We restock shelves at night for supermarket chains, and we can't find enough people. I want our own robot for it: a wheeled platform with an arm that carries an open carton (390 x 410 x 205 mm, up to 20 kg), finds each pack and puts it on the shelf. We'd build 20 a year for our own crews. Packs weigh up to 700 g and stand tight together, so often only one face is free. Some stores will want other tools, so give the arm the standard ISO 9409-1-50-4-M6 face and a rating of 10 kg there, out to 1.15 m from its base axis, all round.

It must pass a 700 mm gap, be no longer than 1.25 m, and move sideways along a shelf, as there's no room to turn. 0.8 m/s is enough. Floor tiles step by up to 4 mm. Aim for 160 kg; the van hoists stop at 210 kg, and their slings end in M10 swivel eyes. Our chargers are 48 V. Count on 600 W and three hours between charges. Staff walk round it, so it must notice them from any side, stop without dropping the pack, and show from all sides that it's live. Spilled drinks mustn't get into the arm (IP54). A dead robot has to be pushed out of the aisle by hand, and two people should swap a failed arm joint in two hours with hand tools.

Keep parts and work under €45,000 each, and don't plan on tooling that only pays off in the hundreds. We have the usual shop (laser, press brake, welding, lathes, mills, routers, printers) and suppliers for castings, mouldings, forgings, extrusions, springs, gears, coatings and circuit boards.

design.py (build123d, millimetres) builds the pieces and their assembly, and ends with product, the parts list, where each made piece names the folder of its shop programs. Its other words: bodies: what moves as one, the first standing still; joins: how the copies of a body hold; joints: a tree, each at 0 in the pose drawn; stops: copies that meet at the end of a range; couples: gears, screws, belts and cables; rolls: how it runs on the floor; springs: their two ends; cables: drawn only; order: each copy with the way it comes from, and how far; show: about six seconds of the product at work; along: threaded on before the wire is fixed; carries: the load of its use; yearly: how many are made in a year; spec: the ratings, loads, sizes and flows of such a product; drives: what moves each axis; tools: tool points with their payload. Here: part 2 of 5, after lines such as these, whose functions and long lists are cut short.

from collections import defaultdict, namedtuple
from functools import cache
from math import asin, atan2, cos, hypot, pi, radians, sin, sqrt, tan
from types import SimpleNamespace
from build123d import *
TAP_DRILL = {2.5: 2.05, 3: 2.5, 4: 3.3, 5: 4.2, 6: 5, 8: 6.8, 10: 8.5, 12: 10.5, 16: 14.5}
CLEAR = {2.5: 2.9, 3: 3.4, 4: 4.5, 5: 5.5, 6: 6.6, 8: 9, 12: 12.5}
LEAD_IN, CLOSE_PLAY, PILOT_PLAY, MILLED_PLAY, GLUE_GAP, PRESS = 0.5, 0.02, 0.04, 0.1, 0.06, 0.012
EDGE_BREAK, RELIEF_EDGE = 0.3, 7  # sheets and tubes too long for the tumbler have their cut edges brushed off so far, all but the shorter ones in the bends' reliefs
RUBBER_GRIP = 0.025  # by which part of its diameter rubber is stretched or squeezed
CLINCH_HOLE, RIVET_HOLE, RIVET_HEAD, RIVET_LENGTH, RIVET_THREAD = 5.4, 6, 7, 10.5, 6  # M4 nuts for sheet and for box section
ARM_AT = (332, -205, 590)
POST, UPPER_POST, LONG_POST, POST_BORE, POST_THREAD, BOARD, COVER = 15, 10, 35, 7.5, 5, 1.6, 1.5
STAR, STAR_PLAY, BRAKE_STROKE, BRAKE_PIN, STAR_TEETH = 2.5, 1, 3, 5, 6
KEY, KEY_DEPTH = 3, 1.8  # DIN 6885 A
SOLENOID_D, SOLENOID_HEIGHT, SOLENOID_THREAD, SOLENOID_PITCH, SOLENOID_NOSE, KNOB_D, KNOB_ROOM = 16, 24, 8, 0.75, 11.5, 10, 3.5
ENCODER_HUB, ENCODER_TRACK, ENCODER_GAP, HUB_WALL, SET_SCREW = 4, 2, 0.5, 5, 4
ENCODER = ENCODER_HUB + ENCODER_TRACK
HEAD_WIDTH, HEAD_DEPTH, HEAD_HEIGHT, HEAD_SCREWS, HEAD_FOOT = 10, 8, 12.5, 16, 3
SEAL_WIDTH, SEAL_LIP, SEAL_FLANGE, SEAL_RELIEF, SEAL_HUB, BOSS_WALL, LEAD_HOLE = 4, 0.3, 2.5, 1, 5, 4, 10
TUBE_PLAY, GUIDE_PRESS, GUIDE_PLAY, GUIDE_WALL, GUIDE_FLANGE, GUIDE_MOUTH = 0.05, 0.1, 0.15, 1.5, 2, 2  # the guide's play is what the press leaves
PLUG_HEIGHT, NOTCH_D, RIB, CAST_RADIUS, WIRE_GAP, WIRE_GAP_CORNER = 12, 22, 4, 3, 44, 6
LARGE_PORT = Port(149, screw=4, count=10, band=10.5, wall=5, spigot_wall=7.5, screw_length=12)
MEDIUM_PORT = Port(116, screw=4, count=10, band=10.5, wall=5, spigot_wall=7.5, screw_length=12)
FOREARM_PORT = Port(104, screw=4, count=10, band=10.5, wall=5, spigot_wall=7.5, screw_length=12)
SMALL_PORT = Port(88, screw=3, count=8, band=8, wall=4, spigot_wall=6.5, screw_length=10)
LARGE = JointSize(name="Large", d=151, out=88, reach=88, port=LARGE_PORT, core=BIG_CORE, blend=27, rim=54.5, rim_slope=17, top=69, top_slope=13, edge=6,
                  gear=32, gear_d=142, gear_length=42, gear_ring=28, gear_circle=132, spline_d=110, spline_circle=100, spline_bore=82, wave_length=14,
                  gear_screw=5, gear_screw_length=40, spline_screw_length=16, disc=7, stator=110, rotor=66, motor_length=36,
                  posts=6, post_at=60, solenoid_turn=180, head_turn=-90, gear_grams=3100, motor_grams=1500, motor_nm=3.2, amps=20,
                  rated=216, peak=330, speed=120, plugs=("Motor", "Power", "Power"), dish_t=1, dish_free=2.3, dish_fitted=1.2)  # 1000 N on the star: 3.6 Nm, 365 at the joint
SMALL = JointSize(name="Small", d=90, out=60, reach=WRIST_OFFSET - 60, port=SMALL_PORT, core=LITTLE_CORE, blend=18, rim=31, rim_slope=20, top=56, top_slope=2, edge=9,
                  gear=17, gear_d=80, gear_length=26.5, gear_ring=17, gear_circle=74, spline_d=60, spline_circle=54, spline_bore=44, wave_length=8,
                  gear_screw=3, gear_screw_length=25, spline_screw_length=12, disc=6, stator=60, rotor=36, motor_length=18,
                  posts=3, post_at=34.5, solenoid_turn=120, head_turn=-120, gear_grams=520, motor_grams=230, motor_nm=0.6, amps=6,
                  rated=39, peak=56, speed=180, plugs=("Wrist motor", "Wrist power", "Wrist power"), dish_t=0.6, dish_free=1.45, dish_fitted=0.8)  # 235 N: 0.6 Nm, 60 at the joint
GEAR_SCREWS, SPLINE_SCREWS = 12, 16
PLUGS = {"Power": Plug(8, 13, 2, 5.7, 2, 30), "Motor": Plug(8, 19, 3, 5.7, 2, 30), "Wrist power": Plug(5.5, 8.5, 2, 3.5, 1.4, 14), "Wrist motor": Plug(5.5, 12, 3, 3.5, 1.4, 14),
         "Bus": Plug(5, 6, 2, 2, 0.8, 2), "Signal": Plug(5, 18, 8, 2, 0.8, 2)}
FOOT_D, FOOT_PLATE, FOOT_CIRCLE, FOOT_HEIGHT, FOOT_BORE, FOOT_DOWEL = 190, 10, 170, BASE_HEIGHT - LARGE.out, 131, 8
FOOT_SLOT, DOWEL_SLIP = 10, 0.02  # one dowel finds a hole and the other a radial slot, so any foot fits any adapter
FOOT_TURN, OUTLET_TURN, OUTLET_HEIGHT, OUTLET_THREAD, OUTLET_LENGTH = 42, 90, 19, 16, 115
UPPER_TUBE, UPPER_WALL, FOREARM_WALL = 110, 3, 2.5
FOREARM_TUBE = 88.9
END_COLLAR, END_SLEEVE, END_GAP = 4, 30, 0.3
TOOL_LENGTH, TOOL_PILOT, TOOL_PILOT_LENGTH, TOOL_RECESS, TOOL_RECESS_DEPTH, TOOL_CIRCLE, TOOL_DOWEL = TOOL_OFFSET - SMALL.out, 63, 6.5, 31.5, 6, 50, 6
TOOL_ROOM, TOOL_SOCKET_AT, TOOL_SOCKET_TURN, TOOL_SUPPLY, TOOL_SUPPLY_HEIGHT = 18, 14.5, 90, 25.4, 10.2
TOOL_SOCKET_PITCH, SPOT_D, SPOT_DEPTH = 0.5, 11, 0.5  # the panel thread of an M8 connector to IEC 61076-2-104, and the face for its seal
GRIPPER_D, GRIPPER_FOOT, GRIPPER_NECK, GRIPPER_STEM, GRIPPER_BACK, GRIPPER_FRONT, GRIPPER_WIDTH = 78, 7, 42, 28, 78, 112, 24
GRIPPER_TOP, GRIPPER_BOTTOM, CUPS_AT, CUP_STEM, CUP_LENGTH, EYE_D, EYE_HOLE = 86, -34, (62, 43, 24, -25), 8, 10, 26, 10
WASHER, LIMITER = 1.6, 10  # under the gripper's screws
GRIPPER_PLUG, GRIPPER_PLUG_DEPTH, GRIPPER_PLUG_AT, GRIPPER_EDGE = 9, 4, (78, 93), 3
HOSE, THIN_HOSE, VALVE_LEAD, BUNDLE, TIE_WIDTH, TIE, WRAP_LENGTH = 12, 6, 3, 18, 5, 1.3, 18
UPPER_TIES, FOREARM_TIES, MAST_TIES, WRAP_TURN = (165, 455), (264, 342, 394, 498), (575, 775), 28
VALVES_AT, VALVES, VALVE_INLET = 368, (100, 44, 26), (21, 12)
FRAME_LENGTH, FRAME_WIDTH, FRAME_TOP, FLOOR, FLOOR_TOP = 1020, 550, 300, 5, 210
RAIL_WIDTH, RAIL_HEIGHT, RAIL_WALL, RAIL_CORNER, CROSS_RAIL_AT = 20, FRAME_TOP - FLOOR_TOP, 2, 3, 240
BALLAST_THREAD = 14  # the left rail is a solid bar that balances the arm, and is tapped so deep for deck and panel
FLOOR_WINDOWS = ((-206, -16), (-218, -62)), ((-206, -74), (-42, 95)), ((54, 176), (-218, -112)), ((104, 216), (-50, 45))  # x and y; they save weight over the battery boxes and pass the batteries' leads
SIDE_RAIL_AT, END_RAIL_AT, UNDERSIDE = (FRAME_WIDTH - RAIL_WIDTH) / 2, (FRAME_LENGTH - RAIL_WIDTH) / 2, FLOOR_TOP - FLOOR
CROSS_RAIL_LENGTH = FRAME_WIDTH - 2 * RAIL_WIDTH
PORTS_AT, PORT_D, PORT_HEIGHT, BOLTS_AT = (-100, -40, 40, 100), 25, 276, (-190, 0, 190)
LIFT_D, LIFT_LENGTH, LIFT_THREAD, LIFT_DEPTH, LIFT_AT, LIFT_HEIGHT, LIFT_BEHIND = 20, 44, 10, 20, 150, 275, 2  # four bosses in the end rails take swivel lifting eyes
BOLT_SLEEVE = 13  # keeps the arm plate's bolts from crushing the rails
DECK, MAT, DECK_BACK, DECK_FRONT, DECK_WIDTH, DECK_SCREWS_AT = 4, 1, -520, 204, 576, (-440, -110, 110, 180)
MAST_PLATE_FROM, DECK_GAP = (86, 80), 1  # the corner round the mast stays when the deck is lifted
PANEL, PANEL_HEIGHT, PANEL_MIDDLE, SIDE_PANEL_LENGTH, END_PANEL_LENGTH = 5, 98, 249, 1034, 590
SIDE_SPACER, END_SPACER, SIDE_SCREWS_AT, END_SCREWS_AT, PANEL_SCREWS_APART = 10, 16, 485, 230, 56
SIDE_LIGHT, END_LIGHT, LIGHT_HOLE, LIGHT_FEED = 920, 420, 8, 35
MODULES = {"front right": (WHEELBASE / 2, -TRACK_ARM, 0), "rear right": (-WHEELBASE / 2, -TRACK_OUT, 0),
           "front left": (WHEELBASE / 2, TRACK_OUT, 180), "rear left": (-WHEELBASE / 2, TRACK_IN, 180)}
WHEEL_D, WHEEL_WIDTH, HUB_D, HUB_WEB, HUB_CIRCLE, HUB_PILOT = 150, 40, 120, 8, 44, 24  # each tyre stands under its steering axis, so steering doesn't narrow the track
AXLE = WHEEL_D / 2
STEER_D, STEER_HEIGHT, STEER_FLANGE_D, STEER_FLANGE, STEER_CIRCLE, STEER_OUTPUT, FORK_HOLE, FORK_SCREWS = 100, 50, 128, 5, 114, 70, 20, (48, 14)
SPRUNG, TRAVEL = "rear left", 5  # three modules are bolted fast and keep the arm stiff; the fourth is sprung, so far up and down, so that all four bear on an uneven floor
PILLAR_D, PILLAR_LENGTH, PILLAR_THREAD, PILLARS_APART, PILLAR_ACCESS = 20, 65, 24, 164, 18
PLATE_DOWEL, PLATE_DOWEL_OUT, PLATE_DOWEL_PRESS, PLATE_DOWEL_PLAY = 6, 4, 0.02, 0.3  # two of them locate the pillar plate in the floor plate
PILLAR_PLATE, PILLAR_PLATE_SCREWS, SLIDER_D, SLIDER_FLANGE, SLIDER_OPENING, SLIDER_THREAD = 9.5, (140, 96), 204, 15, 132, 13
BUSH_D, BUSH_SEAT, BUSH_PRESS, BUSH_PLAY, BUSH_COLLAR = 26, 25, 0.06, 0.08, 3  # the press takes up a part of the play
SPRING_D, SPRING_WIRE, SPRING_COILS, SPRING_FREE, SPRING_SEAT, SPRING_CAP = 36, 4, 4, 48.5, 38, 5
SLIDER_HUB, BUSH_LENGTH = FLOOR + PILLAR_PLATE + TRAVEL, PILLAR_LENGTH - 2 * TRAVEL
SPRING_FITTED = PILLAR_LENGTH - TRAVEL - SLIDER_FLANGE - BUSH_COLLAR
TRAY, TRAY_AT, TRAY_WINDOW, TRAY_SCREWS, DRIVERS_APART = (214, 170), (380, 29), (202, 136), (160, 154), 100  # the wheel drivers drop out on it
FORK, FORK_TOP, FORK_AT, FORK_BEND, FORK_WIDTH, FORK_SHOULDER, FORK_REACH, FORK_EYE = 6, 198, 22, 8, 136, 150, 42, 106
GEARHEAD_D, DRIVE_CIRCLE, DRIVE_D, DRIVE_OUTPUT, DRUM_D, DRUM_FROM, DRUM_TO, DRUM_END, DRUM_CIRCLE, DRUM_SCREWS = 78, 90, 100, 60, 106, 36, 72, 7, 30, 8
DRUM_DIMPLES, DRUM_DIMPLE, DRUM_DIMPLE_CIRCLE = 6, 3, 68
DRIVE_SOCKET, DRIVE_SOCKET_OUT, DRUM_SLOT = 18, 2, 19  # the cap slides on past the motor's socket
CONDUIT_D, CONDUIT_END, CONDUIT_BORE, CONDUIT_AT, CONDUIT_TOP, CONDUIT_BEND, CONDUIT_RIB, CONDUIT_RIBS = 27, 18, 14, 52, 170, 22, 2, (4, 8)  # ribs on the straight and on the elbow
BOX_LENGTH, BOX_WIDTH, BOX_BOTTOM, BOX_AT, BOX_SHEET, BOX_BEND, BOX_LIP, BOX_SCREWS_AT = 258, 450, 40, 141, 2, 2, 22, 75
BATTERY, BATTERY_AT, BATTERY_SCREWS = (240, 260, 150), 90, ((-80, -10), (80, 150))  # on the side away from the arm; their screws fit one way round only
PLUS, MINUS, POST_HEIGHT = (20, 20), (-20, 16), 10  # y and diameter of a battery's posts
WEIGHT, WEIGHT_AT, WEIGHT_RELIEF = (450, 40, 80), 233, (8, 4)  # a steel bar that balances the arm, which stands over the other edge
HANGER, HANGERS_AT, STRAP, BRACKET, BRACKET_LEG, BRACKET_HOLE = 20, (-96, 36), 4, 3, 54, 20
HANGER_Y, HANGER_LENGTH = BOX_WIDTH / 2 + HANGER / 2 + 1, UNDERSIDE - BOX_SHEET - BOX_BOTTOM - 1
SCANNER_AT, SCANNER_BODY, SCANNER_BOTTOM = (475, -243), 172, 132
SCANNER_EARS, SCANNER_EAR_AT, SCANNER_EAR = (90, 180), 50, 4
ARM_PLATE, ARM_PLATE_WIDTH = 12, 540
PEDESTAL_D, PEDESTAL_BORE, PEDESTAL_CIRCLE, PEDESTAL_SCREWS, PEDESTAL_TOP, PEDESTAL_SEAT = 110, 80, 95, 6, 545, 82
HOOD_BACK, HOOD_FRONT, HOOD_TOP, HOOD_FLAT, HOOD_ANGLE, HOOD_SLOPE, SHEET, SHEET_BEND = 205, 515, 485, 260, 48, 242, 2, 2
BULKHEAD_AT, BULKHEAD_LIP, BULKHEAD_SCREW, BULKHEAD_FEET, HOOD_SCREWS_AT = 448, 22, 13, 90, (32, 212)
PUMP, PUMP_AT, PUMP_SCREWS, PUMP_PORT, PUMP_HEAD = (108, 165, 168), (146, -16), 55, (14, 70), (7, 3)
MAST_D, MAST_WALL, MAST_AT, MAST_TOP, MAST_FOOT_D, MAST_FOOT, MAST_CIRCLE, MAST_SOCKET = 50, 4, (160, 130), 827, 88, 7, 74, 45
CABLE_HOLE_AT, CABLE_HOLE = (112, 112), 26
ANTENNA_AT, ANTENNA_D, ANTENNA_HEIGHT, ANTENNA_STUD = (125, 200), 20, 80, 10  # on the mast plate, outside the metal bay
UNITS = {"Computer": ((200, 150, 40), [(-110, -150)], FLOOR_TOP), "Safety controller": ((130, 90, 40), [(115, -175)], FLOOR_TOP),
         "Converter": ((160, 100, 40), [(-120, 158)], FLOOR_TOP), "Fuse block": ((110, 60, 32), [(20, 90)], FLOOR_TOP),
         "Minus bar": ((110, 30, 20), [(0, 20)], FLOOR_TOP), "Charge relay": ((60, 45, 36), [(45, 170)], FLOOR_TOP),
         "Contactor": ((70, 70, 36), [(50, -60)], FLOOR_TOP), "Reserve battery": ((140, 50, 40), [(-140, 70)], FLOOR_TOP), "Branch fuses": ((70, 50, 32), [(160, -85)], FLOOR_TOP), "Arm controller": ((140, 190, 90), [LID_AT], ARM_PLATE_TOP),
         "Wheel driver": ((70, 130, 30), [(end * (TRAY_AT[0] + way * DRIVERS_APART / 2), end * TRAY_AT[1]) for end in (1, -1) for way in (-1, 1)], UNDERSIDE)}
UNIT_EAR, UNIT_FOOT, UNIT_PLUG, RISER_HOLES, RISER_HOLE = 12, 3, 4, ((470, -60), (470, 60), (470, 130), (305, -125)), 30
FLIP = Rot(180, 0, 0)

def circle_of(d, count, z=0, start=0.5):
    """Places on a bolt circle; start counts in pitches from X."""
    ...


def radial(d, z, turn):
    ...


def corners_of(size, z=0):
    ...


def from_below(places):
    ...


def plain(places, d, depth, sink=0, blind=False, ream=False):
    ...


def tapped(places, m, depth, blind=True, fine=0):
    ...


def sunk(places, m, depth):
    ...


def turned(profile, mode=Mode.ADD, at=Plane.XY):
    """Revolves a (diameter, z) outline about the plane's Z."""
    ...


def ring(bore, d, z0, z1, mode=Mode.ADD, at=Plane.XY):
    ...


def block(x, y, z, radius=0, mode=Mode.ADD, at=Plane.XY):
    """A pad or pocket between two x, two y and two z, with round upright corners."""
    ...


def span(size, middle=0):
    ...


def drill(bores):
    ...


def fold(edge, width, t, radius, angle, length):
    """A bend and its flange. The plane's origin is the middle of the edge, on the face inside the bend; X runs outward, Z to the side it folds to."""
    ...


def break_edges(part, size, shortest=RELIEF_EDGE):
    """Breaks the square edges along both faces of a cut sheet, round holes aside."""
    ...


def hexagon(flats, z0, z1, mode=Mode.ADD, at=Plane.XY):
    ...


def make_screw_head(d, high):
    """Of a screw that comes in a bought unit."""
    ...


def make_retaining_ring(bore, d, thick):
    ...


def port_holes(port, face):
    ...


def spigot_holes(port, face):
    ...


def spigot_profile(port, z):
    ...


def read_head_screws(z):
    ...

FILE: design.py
def spline_holes(j):
    return tapped(from_below(circle_of(j.spline_circle, SPLINE_SCREWS, j.face)), j.gear_screw, j.spline_screw_length - j.disc + 2, blind=False)


@cache
def make_reducer_output(j):
    """The circular spline with the crossed-roller bearing's inner ring."""
    with BuildPart() as spline:
        turned([(j.spline_bore, j.face, LEAD_IN), (j.spline_d, j.face, LEAD_IN), (j.spline_d, j.gear_top - 1.6), (j.spline_bore, j.gear_top - 1.6)])
        drill(spline_holes(j))
    return spline.part


@cache
def make_wave_generator(j):
    """Keyed to the shaft, between its shoulder and a retaining ring."""
    c = j.core
    with BuildPart() as cam:
        turned([(c.journal, j.wave), (j.spline_bore - 2.1, j.wave, LEAD_IN), (j.spline_bore - 2.1, j.wave_top, LEAD_IN), (c.journal, j.wave_top, 0.3)])
        block((0, c.journal / 2 - KEY_DEPTH + KEY + 0.2), span(KEY + 0.02), (j.wave, j.wave_top), mode=Mode.SUBTRACT)
    return cam.part


@cache
def make_shaft_seal(j):
    """Its lip looks toward the gear, and is drawn at its free size."""
    c = j.core
    with BuildPart() as seal:
        turned([(c.step - SEAL_LIP, 0.8), (c.step + 1.5, 0.8), (c.step + 3, SEAL_WIDTH - 1), (c.seal - 2, SEAL_WIDTH - 1), (c.seal - 2, 0), (c.seal + SEAL_LIP, 0),
                (c.seal + SEAL_LIP, SEAL_WIDTH, LEAD_IN), (c.step + 1.5, SEAL_WIDTH), (c.step - SEAL_LIP, 1.4)])
    return seal.part


@cache
def make_stator(j):
    d, bore = j.stator - GLUE_GAP, j.rotor + 1
    with BuildPart() as stator:
        ring(bore, d, j.stack, j.stack_top)
        turned([(bore + 2, j.winding, 1), (j.stator - 6, j.winding, 1), (j.stator - 6, j.motor_top, 1), (bore + 2, j.motor_top, 1)])
    return stator.part


@cache
def make_rotor(j):
    with BuildPart() as rotor:
        turned([(j.core.rotor, j.stack, 0.3), (j.rotor, j.stack), (j.rotor, j.stack_top), (j.core.rotor, j.stack_top)])
    return rotor.part


def raceway(c, play):
    d, middle = c.race + play, c.width / 2
    return [(d, 0), (d, middle - 0.9 + play), (d - 0.8, middle - 0.5 + play), (d - 0.8, middle + 0.5 - play), (d, middle + 0.9 - play), (d, c.width)]


@cache
def make_inner_ring(j):
    c = j.core
    with BuildPart() as race:
        turned([(c.journal, 0, 0.3), *raceway(c, 0), (c.journal, c.width, 0.3)])
    return race.part


@cache
def make_outer_ring(j):
    """With the balls, which are drawn as one ridge"""
    c = j.core
    with BuildPart() as race:
        turned([(c.seat, 0, 0.3), *raceway(c, 0.06), (c.seat, c.width, 0.3)])
    return race.part


def encoder_screw(bore):
    return radial(bore + 2 * HUB_WALL, ENCODER_HUB / 2, 0)


def encoder_holes(bore):
    return tapped([encoder_screw(bore)], 2.5, HUB_WALL + 0.5, blind=False)


def encoder_bores(c):
    """Of the motor's ring and of the output's."""
    return c.journal - 1, c.tube - TUBE_PLAY + CLOSE_PLAY


@cache
def make_encoder_ring(j, which):
    """A hub with a set screw, and the magnetic track."""
    bore = encoder_bores(j.core)[which]
    with BuildPart() as encoder:
        turned([(bore, 0), (bore + 2 * HUB_WALL, 0), (bore + 2 * HUB_WALL, ENCODER_HUB), (j.core.encoder, ENCODER_HUB), (j.core.encoder, ENCODER), (bore, ENCODER)])
        drill(encoder_holes(bore))
    return encoder.part


@cache
def make_disc_spring(j):
    """As fitted: its rim presses on the star and its eye on the snap ring."""
    (d, bore), t, high = j.core.dish, j.dish_t, j.dish_fitted
    with BuildPart() as spring:
        turned([(bore, high - t), (d - 1, 0), (d, 0), (d, t), (bore + 1, high), (bore, high)])
    return spring.part


def make_snap_ring(j):
    return make_retaining_ring(j.core.groove, j.core.step + 3.5, j.core.clip)


def make_shaft_ring(j):
    """It has no lugs, so it bears on a bearing's inner ring alone."""
    return make_retaining_ring(j.core.journal_groove, j.core.race - 0.2, j.core.shaft_ring)


def make_bore_ring(j):
    return make_retaining_ring(j.core.outer_race + 0.2, j.core.seat_groove, j.core.bore_ring)


@cache
def make_solenoid():
    """Its nose guides the pin down to the star. The armature inside is 8 across: 1000 ampere-turns pull 4 N over the stroke."""
    with BuildPart() as coil:
        turned([(BRAKE_PIN + 0.06, -SOLENOID_NOSE), (SOLENOID_THREAD - 1, -SOLENOID_NOSE, 0.3), (SOLENOID_THREAD - 1, -7), (SOLENOID_THREAD, -7), (SOLENOID_THREAD, 0), (SOLENOID_D, 0),
                (SOLENOID_D, SOLENOID_HEIGHT, LEAD_IN), (BRAKE_PIN + 0.06, SOLENOID_HEIGHT)])
    return coil.part


@cache
def make_brake_pin(j):
    """Drawn pulled in, as under power. With the cap off, the knob above the cover plate frees the brake by hand."""
    tip, collar = j.star + STAR + STAR_PLAY - j.carrier_top, SOLENOID_HEIGHT + BRAKE_STROKE
    knob = j.cover + COVER + KNOB_ROOM + BRAKE_STROKE - j.carrier_top
    with BuildPart() as pin:
        turned([(0, tip), (BRAKE_PIN, tip, LEAD_IN), (BRAKE_PIN, knob), (KNOB_D, knob), (KNOB_D, knob + 2, LEAD_IN), (0, knob + 2)])
        ring(0, BRAKE_PIN + 3, collar, collar + 1)
    return pin.part


@cache
def make_read_head():
    with BuildPart() as head:
        block(span(HEAD_DEPTH), span(HEAD_SCREWS + 6), (0, HEAD_FOOT), 2)
        block(span(HEAD_DEPTH), span(HEAD_WIDTH), (0, HEAD_HEIGHT))
        drill(plain(read_head_screws(HEAD_FOOT), CLEAR[2.5], HEAD_FOOT))
    return head.part


@cache
def make_plug(name):
    """A keyed plug in its socket."""
    wide, long = PLUGS[name].wide, PLUGS[name].long
    with BuildPart() as plug:
        block(span(wide), span(long), (0, PLUG_HEIGHT / 2))
        block(span(wide - 1.5), span(long - 1), (0, PLUG_HEIGHT), 0.5)
        block((0, wide / 2), span(3), (0, PLUG_HEIGHT - 2))
    return plug.part


# ================================================================ foot, tubes, tool flange and gripper
def socket_profile(port, z):
    """Neck and socket of a turned piece whose port looks up."""
    return [(port.neck, z - port.band), (port.neck, z), (port.socket, z, LEAD_IN), (port.socket, z - port.depth)]


def foot_profile():
    return [(FOOT_BORE, 0, LEAD_IN), (FOOT_D, 0, LEAD_IN), (FOOT_D, FOOT_PLATE, 1.5), (LARGE.d, FOOT_PLATE), (LARGE.d, FOOT_HEIGHT - LARGE_PORT.band, LEAD_IN),
            *socket_profile(LARGE_PORT, FOOT_HEIGHT), (FOOT_BORE, FOOT_HEIGHT - LARGE_PORT.depth)]


def foot_bolts(z):
    return circle_of(FOOT_CIRCLE, 4, z)


def foot_dowels(z):
    return circle_of(FOOT_CIRCLE, 2, z, start=0)


def foot_holes():
    return (plain(foot_bolts(FOOT_PLATE), 8.5, FOOT_PLATE) + plain(foot_dowels(FOOT_PLATE)[:1], FOOT_DOWEL + DOWEL_SLIP, FOOT_PLATE, ream=True) + port_holes(LARGE_PORT, Pos(0, 0, FOOT_HEIGHT))
            + tapped([radial(LARGE.d, OUTLET_HEIGHT, OUTLET_TURN)], OUTLET_THREAD, (LARGE.d - FOOT_BORE) / 2 + 1, blind=False))


@cache
def make_foot():
    with BuildPart() as foot:
        turned(foot_profile())
        with BuildSketch():
            with Locations(foot_dowels(0)[1]):
                SlotOverall(FOOT_SLOT, FOOT_DOWEL + DOWEL_SLIP)
        extrude(amount=FOOT_PLATE, mode=Mode.SUBTRACT)
        drill(foot_holes())
    return foot.part


TUBE_ENDS = {"Shoulder tube end": (LARGE_PORT, UPPER_TUBE - 2 * UPPER_WALL), "Elbow tube end": (MEDIUM_PORT, UPPER_TUBE - 2 * UPPER_WALL),
             "Forearm tube end": (FOREARM_PORT, FOREARM_TUBE - 2 * FOREARM_WALL), "Wrist tube end": (SMALL_PORT, FOREARM_TUBE - 2 * FOREARM_WALL)}


def tube_end_profile(name):
    """A spigot for the port, a collar, and a sleeve that is bonded into the tube."""
    port, bore = TUBE_ENDS[name]
    sleeve, top = bore - END_GAP, END_COLLAR + END_SLEEVE
    if port.hollow > sleeve - 6:
        inside = [(sleeve - 6, top, LEAD_IN), (sleeve - 6, -1.5, LEAD_IN), (port.hollow, -1.5)]
    else:
        inside = [(sleeve - 6, top, LEAD_IN), (sleeve - 6, END_COLLAR + 4), (port.hollow, END_COLLAR)]
    return [*spigot_profile(port, 0), (port.d, 0), (port.d, END_COLLAR, 1), (sleeve, END_COLLAR), (sleeve, top, 1), *inside]


def tube_end_holes(name):
    return spigot_holes(TUBE_ENDS[name][0], Pos())


@cache
def make_tube_end(name):
    with BuildPart() as end:
        turned(tube_end_profile(name))
        drill(tube_end_holes(name))
    return end.part


@cache
def make_tube(d, wall, length):
    with BuildPart() as tube:
        with BuildSketch():
            Circle(d / 2)
            Circle(d / 2 - wall, mode=Mode.SUBTRACT)
        extrude(amount=length)
        chamfer(tube.edges().filter_by(GeomType.CIRCLE), EDGE_BREAK)
    return tube.part


def tool_flange_profile():
    """Its port looks up from z = 0; the tool face is at -TOOL_LENGTH."""
    face, port = -TOOL_LENGTH, SMALL_PORT
    return [(0, face + TOOL_RECESS_DEPTH), (TOOL_RECESS, face + TOOL_RECESS_DEPTH), (TOOL_RECESS, face, LEAD_IN), (TOOL_PILOT, face, LEAD_IN), (TOOL_PILOT, face + TOOL_PILOT_LENGTH),
            (SMALL.d, face + TOOL_PILOT_LENGTH, 2), (SMALL.d, -port.band, LEAD_IN), *socket_profile(port, 0), (port.socket - 4, -port.depth), (port.socket - 4, -TOOL_ROOM), (0, -TOOL_ROOM)]


def tool_screws(z):
    return from_below(circle_of(TOOL_CIRCLE, 4, z))


TOOL_DOWEL_PLACE = Pos(TOOL_CIRCLE / 2, 0, -TOOL_LENGTH) * FLIP
TOOL_SOCKET_PLACE = radial(SMALL.d - 2 * SPOT_DEPTH, -TOOL_SOCKET_AT, TOOL_SOCKET_TURN)


def tool_flange_holes():
    return (tapped(tool_screws(-TOOL_LENGTH), 6, 9) + plain([TOOL_DOWEL_PLACE], TOOL_DOWEL, 7, blind=True, ream=True) + port_holes(SMALL_PORT, Pos())
            + tapped([TOOL_SOCKET_PLACE], 8, 9, blind=False, fine=TOOL_SOCKET_PITCH))


@cache
def make_tool_flange():
    with BuildPart() as flange:
        turned(tool_flange_profile())
        ring(0, SPOT_D, 0, 2 * SPOT_DEPTH, Mode.SUBTRACT, Plane(TOOL_SOCKET_PLACE))
        drill(tool_flange_holes())
    return flange.part


@cache
def make_tool_supply():
    """A potted module in the 1 x 1 inch case"""
    with BuildPart() as supply:
        block(span(TOOL_SUPPLY), span(TOOL_SUPPLY), (0, TOOL_SUPPLY_HEIGHT), 1.5)
    return supply.part


@cache
def make_tool_socket():
    with BuildPart() as socket:
        turned([(0, -8), (8, -8, LEAD_IN), (8, 0), (10, 0), (10, 2), (8, 2), (8, 8, LEAD_IN), (5.5, 8), (5.5, 3), (0, 3)])
    return socket.part


GRIPPER_PLUG_PLACE = Pos(GRIPPER_PLUG_AT[0], GRIPPER_WIDTH / 2 - GRIPPER_PLUG_DEPTH, GRIPPER_PLUG_AT[1]) * Rot(-90, 0, 0)


@cache
def make_gripper():
    """Z is the tool axis from the flange's face; the head stands out toward +X."""
    with BuildPart() as gripper:
        with BuildSketch(Plane.XZ):
            with BuildLine():
                Polyline((GRIPPER_WIDTH / 2 - 1, GRIPPER_NECK + 8), (0, GRIPPER_NECK + 8), (0, 0), (GRIPPER_D / 2, 0), (GRIPPER_D / 2, GRIPPER_FOOT))
                RadiusArc((GRIPPER_D / 2, GRIPPER_FOOT), (GRIPPER_WIDTH / 2 - 1, GRIPPER_NECK + 8), 55)
            make_face()
        revolve(axis=Axis.Z)
        turned([(0, -4), (TOOL_RECESS - 0.3, -4, LEAD_IN), (TOOL_RECESS - 0.3, 0), (0, 0)])
        with BuildPart() as head:
            with BuildSketch(Plane.XZ) as side:
                Polygon((-GRIPPER_STEM / 2, GRIPPER_FOOT), (GRIPPER_STEM / 2, GRIPPER_FOOT), (GRIPPER_STEM / 2, GRIPPER_BACK), (GRIPPER_TOP, GRIPPER_BACK), (GRIPPER_TOP, GRIPPER_FRONT - 12),
                        (GRIPPER_TOP - 10, GRIPPER_FRONT), (GRIPPER_BOTTOM, GRIPPER_FRONT), (GRIPPER_BOTTOM, GRIPPER_BACK), (-GRIPPER_STEM / 2, GRIPPER_BACK), align=None)
                fillet(side.vertices().filter_by(lambda v: v.Y > GRIPPER_FOOT + 1), 4)
            extrude(amount=GRIPPER_WIDTH / 2, both=True)
            fillet([edge for flank in head.faces().filter_by(Axis.Y) for edge in flank.edges() if edge.center().Z > GRIPPER_FOOT + 1], GRIPPER_EDGE)
        eye = Plane.XZ.shift_origin((GRIPPER_TOP - 3, 0, GRIPPER_BACK))
        turned([(EYE_HOLE, -4), (EYE_D, -4, 1), (EYE_D, 4, 1), (EYE_HOLE, 4)], at=eye)
        for x in CUPS_AT:  # a passage from each fitting to its cup
            turned([(0, GRIPPER_BACK - 1), (CUP_STEM + 0.2, GRIPPER_BACK - 1), (CUP_STEM + 0.2, GRIPPER_FRONT), (0, GRIPPER_FRONT)], Mode.SUBTRACT, Plane.XY.shift_origin((x, 0, 0)))
        for place in circle_of(TOOL_CIRCLE, 4):
            turned([(0, -1), (LIMITER + 0.3, -1), (LIMITER + 0.3, GRIPPER_FOOT), (13, GRIPPER_FOOT), (13, GRIPPER_NECK), (0, GRIPPER_NECK)], Mode.SUBTRACT, Plane(place))
        ring(0, TOOL_DOWEL + 0.2, 0, 6, Mode.SUBTRACT, Plane.XY.shift_origin((TOOL_CIRCLE / 2, 0, 0)))
        ring(0, GRIPPER_PLUG, 0, GRIPPER_PLUG_DEPTH, Mode.SUBTRACT, Plane(GRIPPER_PLUG_PLACE))
    return gripper.part


@cache
def make_cup():
    stem = (CUP_STEM + 0.2) * (1 + 2 * RUBBER_GRIP)
    with BuildPart() as cup:
        turned([(4, -10), (stem, -10, LEAD_IN), (stem, 0), (12, 0), (12, 2), (17, 4), (12, 6), (18, CUP_LENGTH), (16, CUP_LENGTH), (4, 6)])
    return cup.part


@cache
def make_fitting():
    with BuildPart() as fitting:
        turned([(4, -10), (CUP_STEM, -10, LEAD_IN), (CUP_STEM, 0), (11, 0), (11, 18, 1), (THIN_HOSE + 0.2, 18), (THIN_HOSE + 0.2, 6), (4, 6)])
        hexagon(11.5, 0, 5)
        ring(0, 4, -10, 6, Mode.SUBTRACT)
    return fitting.part


@cache
def make_tie(d):
    with BuildPart() as tie:
        ring(d, d + 2 * TIE, *span(TIE_WIDTH))
        block(span(7), (-d / 2 - 5, -d / 2 - 0.3), span(TIE_WIDTH + 2))
    return tie.part


def wrap_reach(d):
    return d / 2 + TIE + 2 + BUNDLE / 2


@cache
def make_wrap(d):
    """A self-adhesive saddle in which hoses slide along a tube of that diameter; a tie passes under it."""
    eye = Plane.XY.shift_origin((wrap_reach(d), 0, 0))
    with BuildPart() as wrap:
        ring(0, BUNDLE + 3, *span(WRAP_LENGTH), at=eye)
        block((d / 2 - 3, wrap_reach(d)), span(HOSE), span(WRAP_LENGTH))
        ring(0, BUNDLE + 0.6, *span(WRAP_LENGTH), Mode.SUBTRACT, eye)
        ring(0, d, *span(WRAP_LENGTH), Mode.SUBTRACT)
        ring(0, d + 2 * TIE, *span(TIE_WIDTH), Mode.SUBTRACT)
    return wrap.part


def valve_outlets():
    return [Pos(FOREARM_TUBE / 2 + x, y, VALVES[0] / 2) for x in (10, 21) for y in (-8, 8)]


@cache
def make_valve_block():
    """Four vacuum valves on a saddle; Z runs along the forearm, and two ties pass under it."""
    long, wide, high = VALVES
    with BuildPart() as valves:
        block((FOREARM_TUBE / 2 - 5, FOREARM_TUBE / 2 + high), span(wide - 10), span(long), 3)
        for z in (-33, -11, 11, 33):
            turned([(0, 0), (15, 0), (15, high + 12, 1), (9, high + 12), (9, high + 18), (0, high + 18)], at=Plane.YZ.shift_origin((0, 0, z)).offset(FOREARM_TUBE / 2))
        ring(0, VALVE_INLET[0], -long / 2 - VALVE_INLET[1], -long / 2, at=Plane.XY.shift_origin((FOREARM_TUBE / 2 + high / 2, 0, 0)))
        for outlet in valve_outlets():
            ring(THIN_HOSE + 0.6, 9.5, 0, 4, at=Plane(outlet))
        for z in span(long / 2):
            add(Pos(FOREARM_TUBE / 2 + high / 2, (wide - 10) / 2 + 2, z) * Rot(-90, 0, 0) * make_screw_head(7, 2))
        ring(0, FOREARM_TUBE, *span(long), Mode.SUBTRACT)
        for tie in FOREARM_TIES[1:3]:
            ring(0, FOREARM_TUBE + 2 * TIE, *span(TIE_WIDTH, tie - VALVES_AT), Mode.SUBTRACT)
    return valves.part

# ================================================================ frame
def both_ways(places):
    return [turn * p for turn in (Pos(), Rot(0, 0, 180)) for p in places]


def module_place(name):
    x, y, turn = MODULES[name]
    return Pos(x, y, 0) * Rot(0, 0, turn)


def unit_screws(name):
    (long, _, _), spots, z = UNITS[name]
    return [Pos(x + dx, y, z) for x, y in spots for dx in span(long + UNIT_EAR)]


def lip_screws(z):
    return [Pos(x, y, z) for x in span(2 * BOX_SCREWS_AT) for y in span(2 * HANGER_Y)]


def frame_bolts(z):
    return [Pos(x, y, z) for x in (CROSS_RAIL_AT, END_RAIL_AT) for y in BOLTS_AT]


def scanner_screws(z):
    return [Rot(0, 0, turn) * Pos(SCANNER_EAR_AT, 0, z) for turn in SCANNER_EARS]


def weight_screws(z):
    return from_below([Pos(x, WEIGHT_AT, z) for x in span(2 * BOX_AT)])


def weight_holes():
    """Its own two screws, and room for the tips of the battery boxes' screws."""
    tips = [Pos(x, 0, 0) * p for x in span(2 * BOX_AT) for p in lip_screws(0) if p.position.Y > 0]
    return [b._replace(place=Pos(0, -WEIGHT_AT) * b.place) for b in tapped(weight_screws(0), 6, 17) + plain(from_below(tips), *WEIGHT_RELIEF, blind=True)]


@cache
def make_counterweight():
    long, wide, high = WEIGHT
    with BuildPart() as weight:
        block(span(long), span(wide), (0, high))
        drill(weight_holes())
    return weight.part


def floor_holes():
    through = [p for name in UNITS if UNITS[name][2] == FLOOR_TOP for p in unit_screws(name)] + [Pos(*MAST_AT) * p for p in circle_of(MAST_CIRCLE, 4, FLOOR_TOP)]
    through += [Pos(x, 0, 0) * p for x in span(2 * BOX_AT) for p in lip_screws(FLOOR_TOP)]
    through += [module_place(name) * p for name in MODULES if name != SPRUNG for p in circle_of(STEER_CIRCLE, 4, FLOOR_TOP)]
    through += both_ways([Pos(*SCANNER_AT) * p for p in scanner_screws(FLOOR_TOP)] + [Pos(*TRAY_AT) * p for p in corners_of(TRAY_SCREWS, FLOOR_TOP)])
    return tapped([Pos(0, 0, -UNDERSIDE) * p for p in through], 5, FLOOR, blind=False) + sunk(weight_screws(0), 6, FLOOR)


@cache
def make_floor_plate(edge_break=EDGE_BREAK):
    with BuildPart() as plate:
        with BuildSketch():
            RectangleRounded(FRAME_LENGTH + 8, FRAME_WIDTH + 8, 4)
            with Locations([module_place(name) for name in MODULES if name != SPRUNG]):
                Circle(STEER_D / 2 + 0.2, mode=Mode.SUBTRACT)
            for d, places in ((SLIDER_OPENING, [Pos()]), (PILLAR_ACCESS, pillar_places(0)), (PLATE_DOWEL + PLATE_DOWEL_PLAY, plate_dowels(0)), (CLEAR[5], corners_of(PILLAR_PLATE_SCREWS))):
                with Locations([module_place(SPRUNG) * p for p in places]):
                    Circle(d / 2, mode=Mode.SUBTRACT)
            with Locations(both_ways([Pos(*TRAY_AT)])):
                RectangleRounded(*TRAY_WINDOW, 4, mode=Mode.SUBTRACT)
            for (x0, x1), (y0, y1) in FLOOR_WINDOWS:
                with Locations((x0, y0)):
                    RectangleRounded(x1 - x0, y1 - y0, 10, align=Align.MIN, mode=Mode.SUBTRACT)
            with Locations(both_ways([Pos(*SCANNER_AT)])):
                Circle(10, mode=Mode.SUBTRACT)
            with Locations(frame_bolts(0)):
                Circle(CLEAR[8] / 2, mode=Mode.SUBTRACT)
        extrude(amount=FLOOR)
        break_edges(plate.part, edge_break)
        drill(floor_holes())
    return plate.part


def tray_holes():
    local = Pos(*TRAY_AT, UNDERSIDE - FLOOR).inverse()
    return tapped([local * p for p in unit_screws("Wheel driver") if p.position.X > 0], 5, FLOOR, blind=False)


@cache
def make_driver_tray():
    with BuildPart() as tray:
        with BuildSketch():
            RectangleRounded(*TRAY, 4)
            with Locations(corners_of(TRAY_SCREWS)):
                Circle(CLEAR[5] / 2, mode=Mode.SUBTRACT)
        extrude(amount=FLOOR)
        drill(tray_holes())
    return tray.part


def rail_face(x, z):
    """On a rail's outer face, at a height above the floor."""
    return Pos(x, -RAIL_WIDTH / 2, z - FLOOR_TOP) * Rot(90, 0, 0)


def light_hole(name):
    return rail_face(END_LIGHT / 2 - LIGHT_FEED if name == "End rail" else LIGHT_FEED - SIDE_LIGHT / 2, PANEL_MIDDLE)


def panel_nuts(name):
    return [rail_face(x, z) for x in span(2 * (SIDE_SCREWS_AT if name == "Side rail" else END_SCREWS_AT)) for z in span(PANEL_SCREWS_APART, PANEL_MIDDLE)]


def lift_places():
    return [rail_face(x, LIFT_HEIGHT) for x in span(2 * LIFT_AT)]


def lifting_boss_holes():
    return tapped([Pos()], LIFT_THREAD, LIFT_DEPTH)


@cache
def make_lifting_boss():
    """Goes through both walls of the rail and is welded to each; its face stands just out of the light panel."""
    with BuildPart() as boss:
        ring(0, LIFT_D, -LIFT_LENGTH, 0)
        drill(lifting_boss_holes())
    return boss.part


def rail_holes(name):
    bolts = plain([Pos(y, 0, RAIL_HEIGHT) for y in BOLTS_AT], BOLT_SLEEVE + 0.5, RAIL_HEIGHT)
    if name == "Cross rail":
        return bolts + plain([rail_face(y, PORT_HEIGHT) for y in PORTS_AT], PORT_D, RAIL_WIDTH)
    deck = [Pos(x, 0, RAIL_HEIGHT) for x in DECK_SCREWS_AT]
    top = plain(deck, RIVET_HOLE, RAIL_WALL, sink=RIVET_HEAD) if name == "Side rail" else bolts + plain(lift_places(), LIFT_D + 0.25, RAIL_WIDTH)
    return top + plain(panel_nuts(name), RIVET_HOLE, RAIL_WALL, sink=RIVET_HEAD) + plain([light_hole(name)], LIGHT_HOLE, RAIL_WIDTH)


def rail_length(name):
    return FRAME_LENGTH if name == "Side rail" else CROSS_RAIL_LENGTH


@cache
def make_rail(name):
    with BuildPart() as rail:
        with BuildSketch(Plane.YZ):
            with Locations((0, RAIL_HEIGHT / 2)):
                RectangleRounded(RAIL_WIDTH, RAIL_HEIGHT, RAIL_CORNER)
                RectangleRounded(RAIL_WIDTH - 2 * RAIL_WALL, RAIL_HEIGHT - 2 * RAIL_WALL, RAIL_CORNER - RAIL_WALL, mode=Mode.SUBTRACT)
        extrude(amount=rail_length(name) / 2, both=True)
        drill(rail_holes(name))
    return rail.part


def ballast_rail_holes():
    """It stands end for end to the side rail."""
    deck = [Pos(-x, 0, RAIL_HEIGHT) for x in DECK_SCREWS_AT]
    return tapped(deck + panel_nuts("Side rail"), 4, BALLAST_THREAD) + plain([light_hole("Side rail")], LIGHT_HOLE, RAIL_WIDTH)


@cache
def make_ballast_rail():
    with BuildPart() as rail:
        block(span(FRAME_LENGTH), span(RAIL_WIDTH), (0, RAIL_HEIGHT))
        drill(ballast_rail_holes())
    return rail.part


def deck_screws(z):
    return [Pos(x, y, z) for x in DECK_SCREWS_AT for y in span(2 * SIDE_RAIL_AT)]


def pump_screws(z):
    return [Pos(0, y, z) for y in span(2 * PUMP_SCREWS)]


def by_mast(place):
    return place.position.X > MAST_PLATE_FROM[0] and place.position.Y > MAST_PLATE_FROM[1]


def deck_holes():
    return sunk([p for p in deck_screws(DECK) if not by_mast(p)], 4, DECK)


def mast_plate_holes():
    return sunk([p for p in deck_screws(DECK) if by_mast(p)], 4, DECK)


@cache
def make_mast_plate():
    with BuildPart() as plate:
        block((MAST_PLATE_FROM[0], DECK_FRONT), (MAST_PLATE_FROM[1], DECK_WIDTH / 2), (0, DECK), 3)
        for d, spot in ((MAST_D + 1, MAST_AT), (CABLE_HOLE, CABLE_HOLE_AT), (CLEAR[12], ANTENNA_AT)):
            ring(0, d, 0, DECK, Mode.SUBTRACT, Plane.XY.shift_origin((*spot, 0)))
        drill(mast_plate_holes())
    return plate.part


@cache
def deck_outline():
    with BuildSketch() as outline:
        with Locations(((DECK_BACK + DECK_FRONT) / 2, 0)):
            RectangleRounded(DECK_FRONT - DECK_BACK, DECK_WIDTH, 3)
        with Locations(Pos(*MAST_PLATE_FROM) * Pos(-DECK_GAP, -DECK_GAP)):
            RectangleRounded(DECK_WIDTH, DECK_WIDTH, 4, align=Align.MIN, mode=Mode.SUBTRACT)
    return outline.sketch


@cache
def make_deck():
    with BuildPart() as deck:
        with BuildSketch():
            add(deck_outline())
            with Locations([Pos(*PUMP_AT) * p for p in pump_screws(0)]):
                Circle(CLEAR[5] / 2, mode=Mode.SUBTRACT)
        extrude(amount=DECK)
        drill(deck_holes())
    return deck.part


@cache
def make_mat():
    with BuildPart() as mat:
        with BuildSketch():
            add(deck_outline())
            with Locations((PUMP_AT[0] + 10, PUMP_AT[1])):
                Rectangle(PUMP[0] + 22, PUMP[1] + 2, mode=Mode.SUBTRACT)
            with Locations(deck_screws(0)):
                Circle(5, mode=Mode.SUBTRACT)
        extrude(amount=MAT)
    return mat.part


def panel_screws(apart, z):
    return [Pos(x, y, z) for x in span(2 * apart) for y in span(PANEL_SCREWS_APART)]


@cache
def make_light_panel(length, apart, lifting=False):
    with BuildPart() as panel:
        with BuildSketch():
            RectangleRounded(length, PANEL_HEIGHT, 2)
            with Locations(panel_screws(apart, 0)):
                Circle(2.6, mode=Mode.SUBTRACT)
            if lifting:
                with Locations([(x, LIFT_HEIGHT - PANEL_MIDDLE) for x in span(2 * LIFT_AT)]):
                    Circle(LIFT_D / 2 + 1, mode=Mode.SUBTRACT)
        extrude(amount=PANEL)
    return panel.part


@cache
def make_light_strip(length):
    with BuildPart() as strip:
        block(span(length), span(12), (0, 3))
    return strip.part


@cache
def make_clip(length):
    with BuildPart() as clip:
        with BuildSketch(Plane.YZ):
            Polygon((0, 0), (-14, 0), (-14, -1.2), (1.2, -1.2), (1.2, PANEL + 1.2), (-length, PANEL + 1.2), (-length, PANEL), (0, PANEL), align=None)
        extrude(amount=9.5, both=True)
    return clip.part


# ================================================================ wheel modules: Z is the steering axis from the ground, and the drum looks toward -Y
DRIVE_PLACE = Pos(0, -FORK_AT - FORK, AXLE) * Rot(90, 0, 0)
HUB_PLACE = Pos(0, WHEEL_WIDTH / 2 - HUB_WEB, AXLE) * Rot(-90, 0, 0)  # the rim reaches back over the gearhead
DRIVE_FACE = FORK_AT + FORK  # the drive's heights count outward from here
HUB_FACE, DRUM_SEAT = HUB_WEB - WHEEL_WIDTH / 2 - DRIVE_FACE, DRUM_TO - DRUM_END - DRIVE_FACE
DRIVE_SOCKET_PLANE = Plane(radial(0, CONDUIT_AT - DRIVE_FACE, 90))


def fork_holes():
    return (plain(corners_of(FORK_SCREWS, FORK_TOP), CLEAR[6], FORK) + plain([Pos(0, 0, FORK_TOP)], FORK_HOLE, FORK)
            + plain([DRIVE_PLACE * p for p in circle_of(DRIVE_CIRCLE, 6)], CLEAR[5], FORK) + plain([DRIVE_PLACE * Pos(0, CONDUIT_TOP - AXLE, 0)], CONDUIT_END, FORK))


@cache
def fork_blank():
    bend_y, bend_z = FORK_BEND - FORK_AT, FORK_TOP - FORK - FORK_BEND
    with BuildPart() as fork:
        with BuildSketch(Plane.XY.offset(FORK_TOP - FORK)) as top:
            Polygon((-FORK_WIDTH / 2, bend_y), (FORK_WIDTH / 2, bend_y), (FORK_WIDTH / 2, FORK_REACH), (-FORK_WIDTH / 2, FORK_REACH), align=None)
            fillet(top.vertices().group_by(Axis.Y)[-1], 25)
        extrude(amount=FORK)
        fold(Plane((0, bend_y, FORK_TOP - FORK), (0, -1, 0), (0, 0, -1)), FORK_WIDTH, FORK, FORK_BEND, 90, 0)
        with BuildSketch(Plane.XZ.offset(FORK_AT)) as leg:
            half = [(FORK_WIDTH / 2, bend_z), (FORK_WIDTH / 2, FORK_SHOULDER - 14), (FORK_EYE / 4, AXLE + FORK_EYE / 4)]
            Polygon(*[(-x, z) for x, z in half], *half[::-1], align=None)
            fillet(leg.vertices().group_by(Axis.Y)[1], 30)
            with Locations((0, AXLE)):
                Circle(FORK_EYE / 2)
                Circle(GEARHEAD_D / 2 + 0.2, mode=Mode.SUBTRACT)
        extrude(amount=FORK)
    return fork.part


@cache
def make_fork():
    with BuildPart() as fork:
        add(fork_blank())
        drill(fork_holes())
    return fork.part


@cache
def make_hub():
    back, bore = HUB_WEB - WHEEL_WIDTH, HUB_PILOT + PILOT_PLAY
    with BuildPart() as hub:
        turned([(bore, 0, LEAD_IN), (HUB_D - 14, 0), (HUB_D - 14, back, 1), (HUB_D, back), (HUB_D, HUB_WEB), (bore, HUB_WEB, LEAD_IN)])
        drill(plain(circle_of(HUB_CIRCLE, 6, HUB_WEB), CLEAR[5], HUB_WEB))
    return hub.part


@cache
def make_tyre():
    with BuildPart() as tyre:
        with BuildSketch(Plane.XZ) as section:
            with Locations(((HUB_D + WHEEL_D) / 4, HUB_WEB - WHEEL_WIDTH / 2)):
                Rectangle((WHEEL_D - HUB_D) / 2, WHEEL_WIDTH)
            fillet(section.vertices().group_by(Axis.X)[-1], 5)
        revolve(axis=Axis.Z)
    return tyre.part


def drum_cap_profile():
    """A cup over the motor, with two shallow steps in its face."""
    start, end = DRUM_FROM - DRIVE_FACE, DRUM_TO - DRIVE_FACE
    return [(DRIVE_D + 0.2, start, LEAD_IN), (DRUM_D, start, LEAD_IN), (DRUM_D, end, 1.5), (80, end), (80, end - 1), (56, end - 1), (56, end - 2), (12, end - 2, 0.3),
            (12, DRUM_SEAT), (DRIVE_D + 0.2, DRUM_SEAT)]


def drum_screws(z):
    return circle_of(DRUM_CIRCLE, DRUM_SCREWS, z)


def drum_cap_holes():
    return plain(drum_screws(DRUM_SEAT + DRUM_END - 2), CLEAR[3], DRUM_END - 2) + plain(circle_of(DRUM_DIMPLE_CIRCLE, DRUM_DIMPLES, DRUM_SEAT + DRUM_END - 1), DRUM_DIMPLE, 2, blind=True)


@cache
def make_drum_cap():
    with BuildPart() as cap:
        turned(drum_cap_profile())
        with BuildSketch(DRIVE_SOCKET_PLANE):
            SlotCenterPoint((CONDUIT_AT / 4, 0), (0, 0), DRUM_SLOT)
        extrude(amount=DRUM_D, mode=Mode.SUBTRACT)
        drill(drum_cap_holes())
    return cap.part


def steering_screws():
    return from_below(circle_of(STEER_CIRCLE, 4, UNDERSIDE - STEER_FLANGE))


def steering_output_holes():
    return tapped(from_below(corners_of(FORK_SCREWS, FORK_TOP)), 6, 12, blind=False)


@cache
def make_steering_case():
    """Its flange lies under the floor plate, so that the whole module comes out downward."""
    bore, bottom, top = STEER_OUTPUT + 0.06, UNDERSIDE - STEER_FLANGE, FLOOR_TOP + STEER_HEIGHT
    with BuildPart() as case:
        turned([(bore, bottom), (STEER_FLANGE_D, bottom, LEAD_IN), (STEER_FLANGE_D, UNDERSIDE), (STEER_D, UNDERSIDE), (STEER_D, top, 3), (0, top),
                (0, FLOOR_TOP + 20.1), (bore, FLOOR_TOP + 20.1)])
        drill(sunk(steering_screws(), 5, STEER_FLANGE))
    return case.part


@cache
def make_steering_output():
    with BuildPart() as output:
        ring(0, STEER_OUTPUT, FORK_TOP, FLOOR_TOP + 20)
        drill(steering_output_holes())
    return output.part


def drive_case_holes():
    return tapped(from_below(circle_of(DRIVE_CIRCLE, 6)), 5, 8, blind=False) + tapped(drum_screws(DRUM_SEAT), 3, 7, blind=False)


def drive_output_holes():
    return tapped(from_below(circle_of(HUB_CIRCLE, 6, HUB_FACE)), 5, 10, blind=False)


@cache
def make_drive_case():
    with BuildPart() as case:
        turned([(0, HUB_FACE + 20.1), (DRIVE_OUTPUT + 0.06, HUB_FACE + 20.1), (DRIVE_OUTPUT + 0.06, HUB_FACE + 4), (GEARHEAD_D, HUB_FACE + 4, 1), (GEARHEAD_D, 0), (DRUM_D - 1, 0),
                (DRUM_D - 1, DRUM_FROM - DRIVE_FACE - 0.3), (DRIVE_D, DRUM_FROM - DRIVE_FACE - 0.3), (DRIVE_D, DRUM_SEAT, 1), (0, DRUM_SEAT)])
        ring(0, DRIVE_SOCKET, 0, DRUM_D / 2 + DRIVE_SOCKET_OUT, at=DRIVE_SOCKET_PLANE)
        drill(drive_case_holes())
    return case.part


@cache
def make_drive_output():
    with BuildPart() as output:
        turned([(0, HUB_FACE - 5), (HUB_PILOT, HUB_FACE - 5, LEAD_IN), (HUB_PILOT, HUB_FACE), (DRIVE_OUTPUT, HUB_FACE), (DRIVE_OUTPUT, HUB_FACE + 20), (0, HUB_FACE + 20)])
        drill(drive_output_holes())
    return output.part


@cache
def make_conduit():
    """Corrugated, with an elbow that snaps into the fork."""
    bend, bottom, core, (straight, curved) = CONDUIT_BEND, AXLE + DRUM_D / 2 + DRIVE_SOCKET_OUT, CONDUIT_D - 2 * CONDUIT_RIB, CONDUIT_RIBS
    upright, elbow = Plane.XY.shift_origin((0, -CONDUIT_AT, 0)), Axis((0, bend - CONDUIT_AT, CONDUIT_TOP - bend), (-1, 0, 0))
    pitch = (CONDUIT_TOP - bend - bottom) / straight
    with BuildPart() as conduit:
        ring(CONDUIT_BORE, core, bottom, CONDUIT_TOP - bend, at=upright)
        for k in range(straight):
            ring(core - 2, CONDUIT_D, bottom + k * pitch, bottom + (k + 0.5) * pitch, at=upright)
        for bore, d, start, arc in [(CONDUIT_BORE, core, 0, 90)] + [(core - 2, CONDUIT_D, (k + 0.2) * 90 / curved, 45 / curved) for k in range(curved)]:
            with BuildSketch(upright.offset(CONDUIT_TOP - bend), mode=Mode.PRIVATE) as section:
                Circle(d / 2)
                Circle(bore / 2, mode=Mode.SUBTRACT)
            revolve(section.sketch.rotate(elbow, start), elbow, arc)
        barb = [(CONDUIT_BORE, FORK_AT - 3), (CONDUIT_END - 1, FORK_AT - 3), (CONDUIT_END + 0.7, FORK_AT), (CONDUIT_END - 0.1, FORK_AT)]
        turned([*barb, (CONDUIT_END - 0.1, DRIVE_FACE), (CONDUIT_D, DRIVE_FACE), (CONDUIT_D, CONDUIT_AT - bend), (CONDUIT_BORE, CONDUIT_AT - bend)],
               at=Plane.XZ.shift_origin((0, 0, CONDUIT_TOP)))
    return conduit.part


# ================================================================ the sprung module's guide
def pillar_places(z):
    return circle_of(PILLARS_APART, 2, z, start=0)


def plate_dowels(z):
    return circle_of(PILLARS_APART, 2, z)


def pillar_plate_holes():
    return (tapped(corners_of(PILLAR_PLATE_SCREWS, PILLAR_PLATE), 5, PILLAR_PLATE, blind=False) + plain(pillar_places(PILLAR_PLATE), CLEAR[8], PILLAR_PLATE)
            + plain(plate_dowels(PILLAR_PLATE), PLATE_DOWEL - PLATE_DOWEL_PRESS, PILLAR_PLATE, ream=True))


@cache
def make_pillar_plate():
    """Its ground face keeps the pillars parallel, and stops the slider on its way down."""
    with BuildPart() as plate:
        with BuildSketch():
            Circle(SLIDER_D / 2)
            Circle(SLIDER_OPENING / 2, mode=Mode.SUBTRACT)
        extrude(amount=PILLAR_PLATE)
        drill(pillar_plate_holes())
    return plate.part


def pillar_holes():
    return tapped([FLIP, Pos(0, 0, PILLAR_LENGTH)], 8, PILLAR_THREAD)


@cache
def make_pillar():
    with BuildPart() as pillar:
        turned([(0, 0), (PILLAR_D, 0, LEAD_IN), (PILLAR_D, PILLAR_LENGTH, LEAD_IN), (0, PILLAR_LENGTH)])
        drill(pillar_holes())
    return pillar.part


def slider_profile():
    """Its hub reaches down through the floor plate and takes the steering actuator's flange."""
    bore, top = STEER_D + MILLED_PLAY, SLIDER_HUB + SLIDER_FLANGE
    return [(bore, 0, LEAD_IN), (STEER_FLANGE_D, 0, LEAD_IN), (STEER_FLANGE_D, SLIDER_HUB), (SLIDER_D, SLIDER_HUB, LEAD_IN), (SLIDER_D, top, LEAD_IN), (bore, top, LEAD_IN)]


def slider_holes():
    seats = plain(pillar_places(SLIDER_HUB + SLIDER_FLANGE), BUSH_SEAT, SLIDER_FLANGE, sink=BUSH_SEAT + 2 * LEAD_IN, ream=True)
    return seats + tapped(from_below(circle_of(STEER_CIRCLE, 4)), 5, SLIDER_THREAD)


@cache
def make_slider():
    with BuildPart() as slider:
        turned(slider_profile())
        drill(slider_holes())
    return slider.part


def pillar_bush_profile():
    """Greased. The spring stands on its collar, and its top stops the slider on its way up."""
    bore, seat, collar = PILLAR_D + BUSH_PLAY, BUSH_SEAT + BUSH_PRESS, SLIDER_FLANGE + BUSH_COLLAR
    return [(bore, 0, LEAD_IN), (seat, 0, LEAD_IN), (seat, SLIDER_FLANGE), (SPRING_SEAT, SLIDER_FLANGE, EDGE_BREAK), (SPRING_SEAT, collar, EDGE_BREAK), (BUSH_D, collar),
            (BUSH_D, BUSH_LENGTH, LEAD_IN), (bore, BUSH_LENGTH, LEAD_IN)]


@cache
def make_pillar_bush():
    with BuildPart() as bush:
        turned(pillar_bush_profile())
    return bush.part


@cache
def make_wheel_spring():
    with BuildPart() as spring:
        ring(SPRING_D - 2 * SPRING_WIRE, SPRING_D, 0, SPRING_FITTED)
    return spring.part


@cache
def make_spring_cap():
    with BuildPart() as cap:
        with BuildSketch():
            Circle(SPRING_SEAT / 2)
            Circle(CLEAR[8] / 2, mode=Mode.SUBTRACT)
        extrude(amount=SPRING_CAP)
    return cap.part


# ================================================================ batteries, scanners and electronics
BOX_HEIGHT = UNDERSIDE - BOX_BOTTOM


@cache
def make_battery_box(edge_break=EDGE_BREAK):
    t, r = BOX_SHEET, BOX_BEND
    x, y, wall = BOX_LENGTH / 2 - r - t, BOX_WIDTH / 2 - r - t, BOX_HEIGHT - 2 * (r + t)
    with BuildPart() as box:
        block((-x, x), (-y, y), (0, t))
        for side in (1, -1):
            fold(Plane((side * x, 0, t), (side, 0, 0), (0, 0, 1)), 2 * (y - t), t, r, 90, wall)
            fold(Plane((0, side * y, t), (0, side, 0), (0, 0, 1)), 2 * (x - t), t, r, 90, 0)
            block(span(BOX_LENGTH), span(t, side * (BOX_WIDTH - t) / 2), (r + t, r + t + wall))
            fold(Plane((0, side * BOX_WIDTH / 2, r + t + wall), (0, 0, 1), (0, side, 0)), BOX_LENGTH, t, r, 90, BOX_LIP - r)
        break_edges(box.part, edge_break)
        drill(plain(lip_screws(BOX_HEIGHT), CLEAR[5], t) + plain([Pos(*p, t) for p in BATTERY_SCREWS], CLEAR[6], t))
    return box.part


def battery_holes():
    return tapped(from_below([Pos(*p) for p in BATTERY_SCREWS]), 6, 12, blind=False)


@cache
def make_battery():
    with BuildPart() as battery:
        block(span(BATTERY[0]), span(BATTERY[1], BATTERY_AT), (0, BATTERY[2]), 8)
        for y, d in (PLUS, MINUS):
            ring(0, d, BATTERY[2], BATTERY[2] + POST_HEIGHT, at=Plane.XY.shift_origin((0, y, 0)))
        drill(battery_holes())
    return battery.part


@cache
def hanger_section():
    """A 20 x 20 profile with four slots of 6."""
    with BuildSketch() as section:
        RectangleRounded(HANGER, HANGER, 1.5)
        Circle(TAP_DRILL[5] / 2, mode=Mode.SUBTRACT)
        with PolarLocations(0, 4):
            half = [(HANGER / 2, 3.1), (8.2, 3.1), (8.2, 5.5), (6.6, 5.5), (4, 2.9)]
            Polygon(*half, *[(x, -y) for x, y in half[::-1]], align=None, mode=Mode.SUBTRACT)
    return section.sketch


def hanger_holes():
    return tapped([FLIP], 5, 14, blind=False)


@cache
def make_hanger():
    with BuildPart() as hanger:
        extrude(hanger_section(), amount=HANGER_LENGTH)
        drill(hanger_holes())
    return hanger.part


@cache
def make_strap(edge_break=EDGE_BREAK):
    """Runs under the box from hanger to hanger"""
    with BuildPart() as strap:
        with BuildSketch():
            RectangleRounded(HANGER, 2 * HANGER_Y + HANGER, 2)
            with Locations([(0, y) for y in span(2 * HANGER_Y)]):
                Circle(CLEAR[5] / 2, mode=Mode.SUBTRACT)
        extrude(amount=STRAP)
        break_edges(strap.part, edge_break)
    return strap.part


BRACKET_SCREW = Pos(BRACKET, 0, 12 - BRACKET_LEG) * Rot(0, 90, 0)


@cache
def make_bracket():
    with BuildPart() as bracket:
        with BuildSketch(Plane.XZ):
            Polygon((0, 0), (0, -BRACKET_LEG), (BRACKET, -BRACKET_LEG), (BRACKET, -BRACKET), (BRACKET_HOLE + 9, -BRACKET), (BRACKET_HOLE + 9, 0), align=None)
        extrude(amount=HANGER / 2 - 1, both=True)
        drill(plain([Pos(BRACKET_HOLE, 0, 0), BRACKET_SCREW], CLEAR[5], BRACKET))
    return bracket.part


@cache
def make_slot_nut():
    with BuildPart() as nut:
        with BuildSketch(Plane.YZ):
            half = [(2.9, -0.4), (2.9, -1.8), (5.2, -1.8), (5.2, -3.3), (3, -5.5)]
            Polygon(*half, *[(-x, z) for x, z in half[::-1]], align=None)
        extrude(amount=6, both=True)
        ring(0, 5, -6, 0, Mode.SUBTRACT)
    return nut.part


@cache
def make_scanner_body():
    with BuildPart() as body:
        turned([(0, SCANNER_BODY), (78, SCANNER_BODY, 3), (78, UNDERSIDE), (0, UNDERSIDE)])
        for ear in scanner_screws(UNDERSIDE):
            block((-20, 8), span(16), (-SCANNER_EAR, 0), 4, at=Plane(ear))
        drill(plain(scanner_screws(UNDERSIDE), CLEAR[5], SCANNER_EAR))
    return body.part


@cache
def make_scanner_window():
    with BuildPart() as window:
        turned([(0, SCANNER_BOTTOM), (90, SCANNER_BOTTOM, 3), (90, SCANNER_BOTTOM + 9), (86, SCANNER_BOTTOM + 11), (72, SCANNER_BODY), (0, SCANNER_BODY)])
    return window.part


sockets = defaultdict(set)  # where the cables below are plugged into each unit


@cache
def make_unit(name):
    """A cased unit with two ears, keyed plugs on top, and ribs in its flanks."""
    long, wide, high = UNITS[name][0]
    with BuildPart() as unit:
        block(span(long), span(wide), (0, high), 4)
        block(span(long + 2 * UNIT_EAR), span(20), (0, UNIT_FOOT), 3)
        for x, y in sorted(sockets[name]):
            block(span(10, x), span(9, y), (high, high + UNIT_PLUG), 1)
            block(span(3, x), span(11, y), (high, high + UNIT_PLUG - 1))
        for z in range(8, high - 6, 7):
            for y in span(wide):
                block(span(long - 20), span(5, y), (z, z + 3), mode=Mode.SUBTRACT)
        drill(plain([Pos(x, 0, UNIT_FOOT) for x in span(long + UNIT_EAR)], CLEAR[5], UNIT_FOOT))
    return unit.part


# ================================================================ pedestal and hood
def pedestal_screws(z):
    return circle_of(PEDESTAL_CIRCLE, PEDESTAL_SCREWS, z, start=0)


def bulkhead_feet(z):
    return [Pos(x, y, z) for x in (HOOD_BACK + BULKHEAD_SCREW, BULKHEAD_AT - BULKHEAD_SCREW) for y in span(2 * BULKHEAD_FEET)]


def arm_plate_holes():
    return (tapped(frame_bolts(ARM_PLATE), 8, ARM_PLATE, blind=False) + plain([Pos(*ARM_AT[:2]) * p for p in pedestal_screws(ARM_PLATE)], CLEAR[8], ARM_PLATE)
            + tapped(bulkhead_feet(ARM_PLATE) + [Pos(0, 0, -FRAME_TOP) * p for p in unit_screws("Arm controller")], 5, ARM_PLATE, blind=False))
